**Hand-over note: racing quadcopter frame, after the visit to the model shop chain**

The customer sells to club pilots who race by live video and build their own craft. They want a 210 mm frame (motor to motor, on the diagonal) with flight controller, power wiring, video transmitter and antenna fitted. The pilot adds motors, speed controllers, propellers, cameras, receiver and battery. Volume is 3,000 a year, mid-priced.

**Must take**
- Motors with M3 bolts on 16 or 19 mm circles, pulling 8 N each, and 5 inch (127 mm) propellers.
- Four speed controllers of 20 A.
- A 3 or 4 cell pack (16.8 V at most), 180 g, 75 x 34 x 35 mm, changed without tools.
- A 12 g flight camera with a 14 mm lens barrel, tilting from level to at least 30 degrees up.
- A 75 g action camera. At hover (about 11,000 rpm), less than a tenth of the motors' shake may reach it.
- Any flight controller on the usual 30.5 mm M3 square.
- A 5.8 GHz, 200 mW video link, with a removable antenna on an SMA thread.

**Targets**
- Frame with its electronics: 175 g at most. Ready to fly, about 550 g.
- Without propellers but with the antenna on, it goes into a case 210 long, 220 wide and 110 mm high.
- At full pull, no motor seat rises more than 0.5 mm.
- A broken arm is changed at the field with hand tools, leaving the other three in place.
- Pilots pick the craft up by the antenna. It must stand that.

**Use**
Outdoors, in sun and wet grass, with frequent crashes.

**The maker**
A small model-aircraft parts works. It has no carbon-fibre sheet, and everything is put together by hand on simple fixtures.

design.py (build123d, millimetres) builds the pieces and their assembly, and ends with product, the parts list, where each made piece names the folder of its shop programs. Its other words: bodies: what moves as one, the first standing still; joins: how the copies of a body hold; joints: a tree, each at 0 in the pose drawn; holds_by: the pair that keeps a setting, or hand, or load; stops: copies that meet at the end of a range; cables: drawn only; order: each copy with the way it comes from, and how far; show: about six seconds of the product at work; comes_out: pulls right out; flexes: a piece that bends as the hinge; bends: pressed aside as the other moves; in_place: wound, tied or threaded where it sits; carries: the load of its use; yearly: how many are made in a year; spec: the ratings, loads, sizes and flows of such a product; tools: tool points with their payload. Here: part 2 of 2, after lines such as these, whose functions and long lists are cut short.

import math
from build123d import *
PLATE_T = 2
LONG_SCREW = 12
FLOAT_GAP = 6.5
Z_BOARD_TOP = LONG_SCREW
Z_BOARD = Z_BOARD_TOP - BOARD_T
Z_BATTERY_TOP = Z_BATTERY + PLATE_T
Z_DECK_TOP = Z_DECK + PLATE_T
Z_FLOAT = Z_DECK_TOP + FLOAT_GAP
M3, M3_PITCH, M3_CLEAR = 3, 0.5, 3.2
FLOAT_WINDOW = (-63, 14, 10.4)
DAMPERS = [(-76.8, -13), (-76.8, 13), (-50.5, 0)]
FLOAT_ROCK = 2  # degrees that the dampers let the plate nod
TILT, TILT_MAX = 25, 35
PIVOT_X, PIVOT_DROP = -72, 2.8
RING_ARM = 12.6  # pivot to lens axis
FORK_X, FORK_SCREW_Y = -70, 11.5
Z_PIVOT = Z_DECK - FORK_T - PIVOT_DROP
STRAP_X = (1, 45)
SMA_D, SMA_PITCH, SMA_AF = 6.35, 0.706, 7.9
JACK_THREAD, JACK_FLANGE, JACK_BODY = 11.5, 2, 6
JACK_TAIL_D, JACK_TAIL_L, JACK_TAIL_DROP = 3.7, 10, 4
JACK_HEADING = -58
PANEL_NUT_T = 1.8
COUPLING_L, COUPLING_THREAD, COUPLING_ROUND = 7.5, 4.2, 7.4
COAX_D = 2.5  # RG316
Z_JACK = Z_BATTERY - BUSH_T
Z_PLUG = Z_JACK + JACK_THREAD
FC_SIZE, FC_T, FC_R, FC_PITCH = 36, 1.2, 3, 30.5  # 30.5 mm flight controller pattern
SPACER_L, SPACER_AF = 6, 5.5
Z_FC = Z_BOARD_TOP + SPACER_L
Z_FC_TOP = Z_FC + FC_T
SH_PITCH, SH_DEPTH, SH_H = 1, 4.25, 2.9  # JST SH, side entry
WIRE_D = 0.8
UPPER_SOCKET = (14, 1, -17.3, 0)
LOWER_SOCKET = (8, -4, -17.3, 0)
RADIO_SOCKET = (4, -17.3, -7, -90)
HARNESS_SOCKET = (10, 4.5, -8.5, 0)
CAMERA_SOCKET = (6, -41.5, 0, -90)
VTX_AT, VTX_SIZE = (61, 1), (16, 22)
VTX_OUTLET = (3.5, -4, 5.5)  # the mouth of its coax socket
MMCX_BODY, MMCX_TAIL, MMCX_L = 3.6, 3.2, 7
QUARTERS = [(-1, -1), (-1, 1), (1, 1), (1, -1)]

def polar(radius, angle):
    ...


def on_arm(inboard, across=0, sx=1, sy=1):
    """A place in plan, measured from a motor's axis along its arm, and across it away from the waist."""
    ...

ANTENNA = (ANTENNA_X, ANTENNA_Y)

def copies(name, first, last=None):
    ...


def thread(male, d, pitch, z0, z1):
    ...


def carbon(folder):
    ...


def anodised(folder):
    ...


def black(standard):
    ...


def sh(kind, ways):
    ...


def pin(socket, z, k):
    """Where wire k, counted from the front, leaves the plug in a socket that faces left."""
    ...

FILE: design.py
def wire(colour, start, end, reach):
    apex = [(start[0] + end[0]) / 2, start[1] - reach, (start[2] + end[2]) / 2]
    across = [b - a for a, b in zip(start, end)]
    return {"d": WIRE_D, "finish": f"{colour} plastic", "through": [["frame", start, [0, -1, 0]], ["frame", apex, [across[0], 0, across[2]]], ["frame", [end[0], start[1], end[2]], [0, 1, 0]], ["frame", end, [0, 1, 0]]]}


Z_HARNESS, Z_COAX = Z_BOARD_TOP + SH_H / 2, Z_BOARD_TOP + VTX_OUTLET[2]
COAX_START = [VTX_AT[0] + VTX_OUTLET[0], VTX_AT[1] + VTX_OUTLET[1] - MMCX_L, Z_COAX]
jack_tail = lambda reach: [*tuple(Vector(ANTENNA) + polar(reach, JACK_HEADING))[:2], Z_JACK - JACK_TAIL_DROP - 0.5]
INTO_JACK = list(polar(-1, JACK_HEADING))
ANTENNA_PARTS = ["Antenna plug-1", "Coupling nut-1", "Stem sleeve-1", "Antenna stem-1", "Antenna base-1", *copies("Antenna lobe", 3), "Antenna band-1", "Antenna cap-1"]
ABOVE, BELOW, LEFT, RIGHT = [0, 0, 1], [0, 0, -1], [0, -1, 0], [0, 1, 0]
RING_DOWN = [-math.sin(math.radians(TILT)), 0, -math.cos(math.radians(TILT))]


def put(names, way=None, travel=20):
    names = [names] if isinstance(names, str) else names
    return {"put": names, "from": way, "travel": travel} if way else {"put": names}


product = {
    "name": "210 mm FPV racing quadcopter frame",
    "yearly": 3000,
    "pieces": {
        "Bottom plate": carbon("bottom_plate"),
        "Arm": {**carbon("arm"), "material": "carbon fibre"},  # carbon-epoxy plate, cut to this drawing by its supplier
        "Battery plate": carbon("battery_plate"),
        "Camera deck": carbon("camera_deck"),
        "Floating plate": carbon("floating_plate"),
        "Power board": {"folder": "power_board", "material": "FR4", "finish": "#161616 plastic"},
        "Flight controller": {"folder": "flight_controller", "material": "FR4", "finish": "#161616 plastic"},
        "Long standoff": anodised("long_standoff"),
        "Middle standoff": anodised("middle_standoff"),
        "Short standoff": anodised("short_standoff"),
        "Tail spacer": anodised("tail_spacer"),
        "Damper": {"folder": "damper", "material": "silicone", "finish": "#f5404c plastic"},
        "Lens ring": {"folder": "lens_ring", "material": "PA6-GF30", "finish": "black plastic"},
        "Lens fork": {"folder": "lens_fork", "material": "PA6-GF30", "finish": "black plastic"},
        "Front strap": {"folder": "front_strap", "material": "fabric", "finish": "#2e2d31 fabric"},  # both are woven nylon loop tape
        "Rear strap": {"folder": "rear_strap", "material": "fabric", "finish": "#2e2d31 fabric"},
        "Front hook tape": {"folder": "front_hook_tape", "material": "fabric", "finish": "#2e2d31 fabric"},  # both are woven nylon hook tape
        "Rear hook tape": {"folder": "rear_hook_tape", "material": "fabric", "finish": "#2e2d31 fabric"},
        "Buckle": {"folder": "buckle", "material": "PA6-GF30", "finish": "black plastic"},
        "Jack bush": {"folder": "jack_bush", "material": "PA6-GF30", "finish": "black plastic"},
        "Antenna cap": {"folder": "antenna_cap", "material": "ASA", "finish": "#333131 plastic"},
        "Antenna base": {"folder": "antenna_base", "material": "ASA", "finish": "#333131 plastic"},
        "Antenna band": {"folder": "antenna_band", "material": "silicone", "finish": "#e83a40 plastic"},
        "Antenna lobe": {"folder": "antenna_lobe", "material": "copper", "finish": "copper"},
        "Arm screw": black("ISO7380 M3x12"),
        "Stack screw": black("ISO7380 M3x12"),
        "Standoff screw": black("ISO7380 M3x6"),
        "Arm nut": black("ISO10511 M3"),
        "Fork screw": black("ISO7045 M2x6"),
        "Fork nut": black("ISO4032 M2"),
        "Pivot screw": black("ISO4762 M2x10"),
        "Pivot nut": black("ISO10511 M2"),
        "Lens screw": black("ISO4026 M2x5"),
        "Nylon spacer": {"bought": "hexagon standoff M3 x 6, tapped through, nylon", "material": "PA6", "finish": "black plastic", "grams": 0.13, "threads": [thread(False, M3, M3_PITCH, 0, SPACER_L)]},
        "Nylon screw": {"bought": "nylon pan head screw M3 x 12", "material": "PA6", "finish": "black plastic", "grams": 0.15, "threads": [thread(True, M3, M3_PITCH, 0, -LONG_SCREW)]},
        "Nylon nut": {"bought": "nylon hexagon nut M3", "material": "PA6", "finish": "clear", "grams": 0.05, "threads": [thread(False, M3, M3_PITCH, 0, 2.4)]},
        "Capacitor": {"bought": "electrolytic capacitor 330 uF 25 V, 8 x 11.5", "material": "aluminium", "finish": "black plastic", "grams": 0.9},
        "Camera socket": sh("socket", CAMERA_SOCKET[0]),
        "Harness socket": sh("socket", HARNESS_SOCKET[0]),
        "Upper socket": sh("socket", UPPER_SOCKET[0]),
        "Lower socket": sh("socket", LOWER_SOCKET[0]),
        "Receiver socket": sh("socket", RADIO_SOCKET[0]),
        "Harness plug": sh("plug", HARNESS_SOCKET[0]),
        "Upper plug": sh("plug", UPPER_SOCKET[0]),
        "Lower plug": sh("plug", LOWER_SOCKET[0]),
        "Video transmitter": {"bought": "video transmitter module 5.8 GHz 200 mW, 7 to 24 V, 0.15 A at 12 V, MMCX socket", "material": "FR4", "finish": "#55565a paint", "grams": 4},
        "Coax plug": {"bought": "MMCX straight crimp plug for RG316", "material": "brass", "finish": "nickel", "grams": 0.5},
        "Bulkhead washer": {"bought": "plastic washer M6, 6.4 x 12 x 1.6, nylon", "material": "PA6", "finish": "black plastic", "grams": 0.15},
        "Bulkhead jack": {"bought": "SMA right-angle bulkhead jack for RG316", "material": "brass", "finish": "gold", "grams": 3.2, "threads": [thread(True, SMA_D, SMA_PITCH, 0, JACK_THREAD)]},
        "Bulkhead nut": {"bought": "thin panel nut 1/4-36, hexagon 7.9, 1.8 thick, brass", "material": "brass", "finish": "gold", "grams": 0.39, "threads": [thread(False, SMA_D, SMA_PITCH, 0, PANEL_NUT_T)]},
        "Antenna plug": {"bought": "SMA plug for RG402", "material": "brass", "finish": "gold", "grams": 1.8},
        "Coupling nut": {"bought": "SMA plug for RG402", "material": "brass", "finish": "gold", "grams": 1.1, "threads": [thread(False, SMA_D, SMA_PITCH, -COUPLING_THREAD, 0)]},
        "Antenna stem": {"bought": "semi-flexible coax RG402, red FEP jacket 4.1, 46 long", "material": "copper", "finish": "#f01c2c plastic", "grams": 1.8},
        "Stem sleeve": {"bought": "adhesive-lined heat-shrink tube 6.4, 22 long", "material": "rubber", "finish": "black rubber", "grams": 0.2},
        "Lead sleeve": {"bought": "adhesive-lined heat-shrink tube 4.8, 11 long", "material": "rubber", "finish": "black rubber", "grams": 0.1},
        "Foam pad": {"bought": "firm closed-cell neoprene foam, self-adhesive, 3 thick, die-cut", "material": "rubber", "finish": "black rubber", "grams": 1.3},
    },
    "bodies": {"frame": ["Bottom plate-1"], "lens holder": ["Lens ring-1", "Lens screw-1"], "antenna": ANTENNA_PARTS, "camera plate": ["Floating plate-1"]},
    "joins": [
        *[[part, "Power board-1", "solder"] for part in ("Capacitor-1", "Camera socket-1", "Harness socket-1", "Video transmitter-1")],
        *[[part, "Flight controller-1", "solder"] for part in ("Upper socket-1", "Lower socket-1", "Receiver socket-1")],
        *[[f"{name} plug-1", f"{name} socket-1", "press"] for name in ("Harness", "Upper", "Lower")],  # a friction lock that fingers pull apart
        *[[damper, "Camera deck-1", "snap"] for damper in copies("Damper", 3)],
        ["Damper-3", "Floating plate-1", "snap"],
        ["Front strap-1", "Buckle-1", "sew"], ["Rear strap-1", "Buckle-2", "sew"],
        *[[f"{end} hook tape-1", f"{end} strap-1", "weld"] for end in ("Front", "Rear")],  # an ultrasonic lap weld
        ["Front strap-1", "Battery plate-1", "tie"], ["Rear strap-1", "Battery plate-1", "tie"],  # threaded through the slots and closed by the hook tape
        ["Coax plug-1", "Video transmitter-1", "snap"],
        ["Lead sleeve-1", "Bulkhead jack-1", "glue"],
        ["Foam pad-1", "Battery plate-1", "glue"],
        ["Antenna stem-1", "Antenna plug-1", "solder"],
        ["Stem sleeve-1", "Antenna plug-1", "glue"],
        *[[lobe, "Antenna stem-1", "solder"] for lobe in copies("Antenna lobe", 3)],
        ["Antenna base-1", "Antenna stem-1", "glue"],  # gap-filling epoxy, run in from the dish, pots the tinned shield in the neck
        ["Antenna cap-1", "Antenna base-1", "glue"],
    ],
    "joints": [
        {"name": "camera tilt", "type": "hinge", "on": "frame", "moves": "lens holder", "at": [PIVOT_X, 0, Z_PIVOT], "axis": [0, 1, 0], "range": [-TILT, TILT_MAX - TILT], "holds_by": ["Lens fork-1", "Lens ring-1"]},
        {"name": "antenna coupling", "type": "screw", "on": "frame", "moves": "antenna", "at": [*ANTENNA, Z_PLUG], "axis": [0, 0, 1], "pitch": SMA_PITCH, "range": [0, 360 * math.ceil(COUPLING_THREAD / SMA_PITCH)], "comes_out": True},
        {"name": "camera float", "type": "hinge", "on": "frame", "moves": "camera plate", "at": [*DAMPERS[2], Z_DECK_TOP + FLOAT_GAP / 2], "axis": [0, -1, 0], "range": [-FLOAT_ROCK, FLOAT_ROCK], "flexes": "Damper-3"},
    ],
    "bends": [[damper, "Floating plate-1"] for damper in copies("Damper", 2)],
    "stops": [{"joint": "camera tilt", "at": end, "between": ["Lens ring-1", "Lens fork-1"]} for end in (-TILT, TILT_MAX - TILT)],
    # Battery rail: the buyer's 3 or 4 cell pack, 11.1 to 16.8 V, 80 A, on two surface pads of the power board; its planes and pours bring 20 A to the pads at each arm root.
    # It also feeds the lamps. Battery and motor pads are bare, for the builder's wires.
    # The builder's battery lead, two 12 AWG wires of 4.5, runs aft under the rear strap and over the transmitter (5.6 clear), and leaves by the open tail
    # between the jack and the right standoff (11 clear), to which it is tied. It passes through no carbon, and neither pole touches the frame.
    # As is usual on racing craft, the motor branches have no fuse; each converter has one of 1 A, and the battery sense wire lies behind that of the 5 V rail.
    # 5 V rail: step-down converter, 1 A, for flight controller and receiver (through the harness), self-driving buzzer (30 mA) and camera socket.
    # 12 V rail: step-down converter, 0.5 A, for video transmitter and camera socket; on 3 cells it follows the pack, a few tenths below it.
    # Harness, lower plug: battery sense, 5 V, motor signals 4, 2, 1 and 3, buzzer, ground. Upper plug: video from the camera, video to the transmitter.
    # The coax runs from the bulkhead jack to a plug in the transmitter. There is no stop button: the radio disarms, and the battery plug isolates.
    "cables": [
        *[wire(colour, pin(LOWER_SOCKET, Z_FC - SH_H / 2, k), pin(HARNESS_SOCKET, Z_HARNESS, k + 2), 5.5)
          for k, colour in enumerate(("#e8343c", "#e8343c", "#9a5fc4", "#2468c0", "#2468c0", "#505050", "#1c1c1c", "#1c1c1c"))],
        *[wire(colour, pin(UPPER_SOCKET, Z_FC_TOP + SH_H / 2, k + 6), pin(HARNESS_SOCKET, Z_HARNESS, k), 3.4) for k, colour in enumerate(("#e08a58", "#f4f0e8"))],
        {"d": COAX_D, "finish": "#e6b498 plastic", "through": [["frame", COAX_START, LEFT], ["frame", [64, -22, Z_COAX], [0.05, -1, 0]], ["frame", [74, -31, Z_COAX + 0.5], [1, 0, 0.1]],
                                                                ["frame", jack_tail(JACK_TAIL_L + 6), INTO_JACK], ["frame", jack_tail(JACK_TAIL_L), INTO_JACK]]},
    ],
    # Steel M3 screws are tightened to 0.35 N m, the bulkhead nut to 0.2 and the lens screw to 0.03. Every metal thread in metal without a locknut takes medium thread locker, but for the antenna's.
    # The core is built on a fixture that holds the lower screws upright by their heads, and the arms by a pin in each motor bore until all is tight.
    # Arms, spacers and board are lowered over these screws, and the standoffs are spun onto them.
    # With a pack on board, each strap is slid round until its buckle lies on top, clear of the propellers.
    "order": [
        put("Bottom plate-1"),
        put([*copies("Stack screw", 6), *copies("Standoff screw", 2)], BELOW),
        put([*copies("Arm", 4), *copies("Tail spacer", 2)], ABOVE),
        {"group": "power board", "steps": [
            put("Power board-1"),
            put(["Camera socket-1", "Harness socket-1", "Video transmitter-1", "Capacitor-1"], ABOVE),
            put(copies("Nylon screw", 4), BELOW),
            put(copies("Nylon spacer", 4), ABOVE),
            put("Harness plug-1", LEFT)]},
        put("@power board", ABOVE, 30),
        put(copies("Arm screw", 8), ABOVE),
        put([*copies("Short standoff", 6), *copies("Long standoff", 2)], ABOVE),
        put(copies("Arm nut", 8), BELOW),
        {"group": "flight controller", "steps": [
            put("Flight controller-1"),
            put(["Upper socket-1", "Receiver socket-1"], ABOVE),
            put("Lower socket-1", BELOW)]},
        put("@flight controller", ABOVE, 30),
        put(copies("Nylon nut", 4), ABOVE),
        put(["Upper plug-1", "Lower plug-1"], LEFT),
        {"group": "battery plate", "steps": [
            put("Battery plate-1"),
            put(copies("Standoff screw", 3, 4), BELOW),
            put(copies("Middle standoff", 2), ABOVE),
            {"group": "video lead", "steps": [put("Bulkhead jack-1"), put("Lead sleeve-1", list(polar(1, JACK_HEADING))), put("Jack bush-1", ABOVE)]},
            put("@video lead", BELOW),
            put("Bulkhead washer-1", ABOVE),
            put("Bulkhead nut-1", ABOVE),
            put("Foam pad-1", ABOVE),
            put(copies("Buckle", 2), ABOVE),  # each comes already on its strap
            {"put": ["Front strap-1", "Rear strap-1"], "in_place": "threaded"},
            put(["Front hook tape-1", "Rear hook tape-1"], ABOVE)]},  # each comes already welded to its strap
        put("@battery plate", ABOVE, 40),
        put(copies("Standoff screw", 5, 10), ABOVE, 10),
        put("Coax plug-1", LEFT),
        {"group": "camera deck", "steps": [
            put("Camera deck-1"),
            {"group": "lens holder", "steps": [
                put("Lens fork-1"),
                put("Lens ring-1", BELOW),
                put("Pivot screw-1", LEFT),
                put("Pivot nut-1", RIGHT),
                put("Lens screw-1", RING_DOWN)]},
            put("@lens holder", BELOW),
            put(copies("Fork screw", 2), BELOW),
            put(copies("Fork nut", 2), ABOVE),
            put(copies("Damper", 3), ABOVE)]},  # each flange is folded and drawn through its hole
        put("@camera deck", ABOVE, 40),
        put(copies("Standoff screw", 11, 14), ABOVE),
        put("Floating plate-1", ABOVE),
        {"group": "antenna", "steps": [
            put(["Antenna plug-1", "Coupling nut-1"]),
            put("Antenna stem-1", ABOVE),
            put("Stem sleeve-1", ABOVE, 55),
            put("Antenna base-1", ABOVE),  # it waits down on the sleeve while the lobes are soldered, and is then raised and potted in a jig
            put(copies("Antenna lobe", 3), ABOVE),
            put("Antenna band-1", ABOVE),
            put("Antenna cap-1", ABOVE)]},
        put("@antenna", ABOVE),
    ],
    "show": [
        {"move": {"camera tilt": -TILT, "camera float": FLOAT_ROCK}, "seconds": 1.2},
        {"move": {"camera tilt": TILT_MAX - TILT, "camera float": -FLOAT_ROCK}, "seconds": 1.4},
        {"move": {"camera tilt": 0, "camera float": 0, "antenna coupling": 1800}, "seconds": 1.7},
        {"move": {"antenna coupling": 0}, "seconds": 1.7},
    ],
    "tools": [
        {"on": "Battery plate-1", "at": [sum(STRAP_X) / 2, 0, Z_BATTERY_TOP], "payload_kg": 0.18},
        {"on": "Floating plate-1", "at": [FLOAT_WINDOW[0], 0, Z_FLOAT + PLATE_T], "payload_kg": 0.075},
        {"on": "Lens ring-1", "at": [PIVOT_X + RING_ARM * RING_DOWN[0], 0, Z_PIVOT + RING_ARM * RING_DOWN[2]], "payload_kg": 0.012},
    ],
    "carries": [{"on": ["Battery plate-1"], "newtons": 1.8}, {"on": ["Floating plate-1"], "newtons": 0.75}],  # battery and action camera
    "spec": {
        "grams": 165,
        "volts": 14.8,
        "mates": [["Power board-1", f"holes {FC_PITCH}"]],
        "loads": [
            *[{"on": f"Arm-{k + 1}", "newtons": 8, "way": ABOVE, "at": [*on_arm(0, 0, sx, sy), Z_BOARD]} for k, (sx, sy) in enumerate(QUARTERS)],  # full thrust of a 2205 motor
            {"on": "Battery plate-1", "newtons": 11, "way": BELOW, "at": [sum(STRAP_X) / 2, 0, Z_BATTERY_TOP]},  # battery and action camera at the 6 g of full thrust
            {"on": "Floating plate-1", "newtons": 4.5, "way": BELOW, "at": [FORK_X, 0, Z_FLOAT + PLATE_T]},
        ],
    },
}
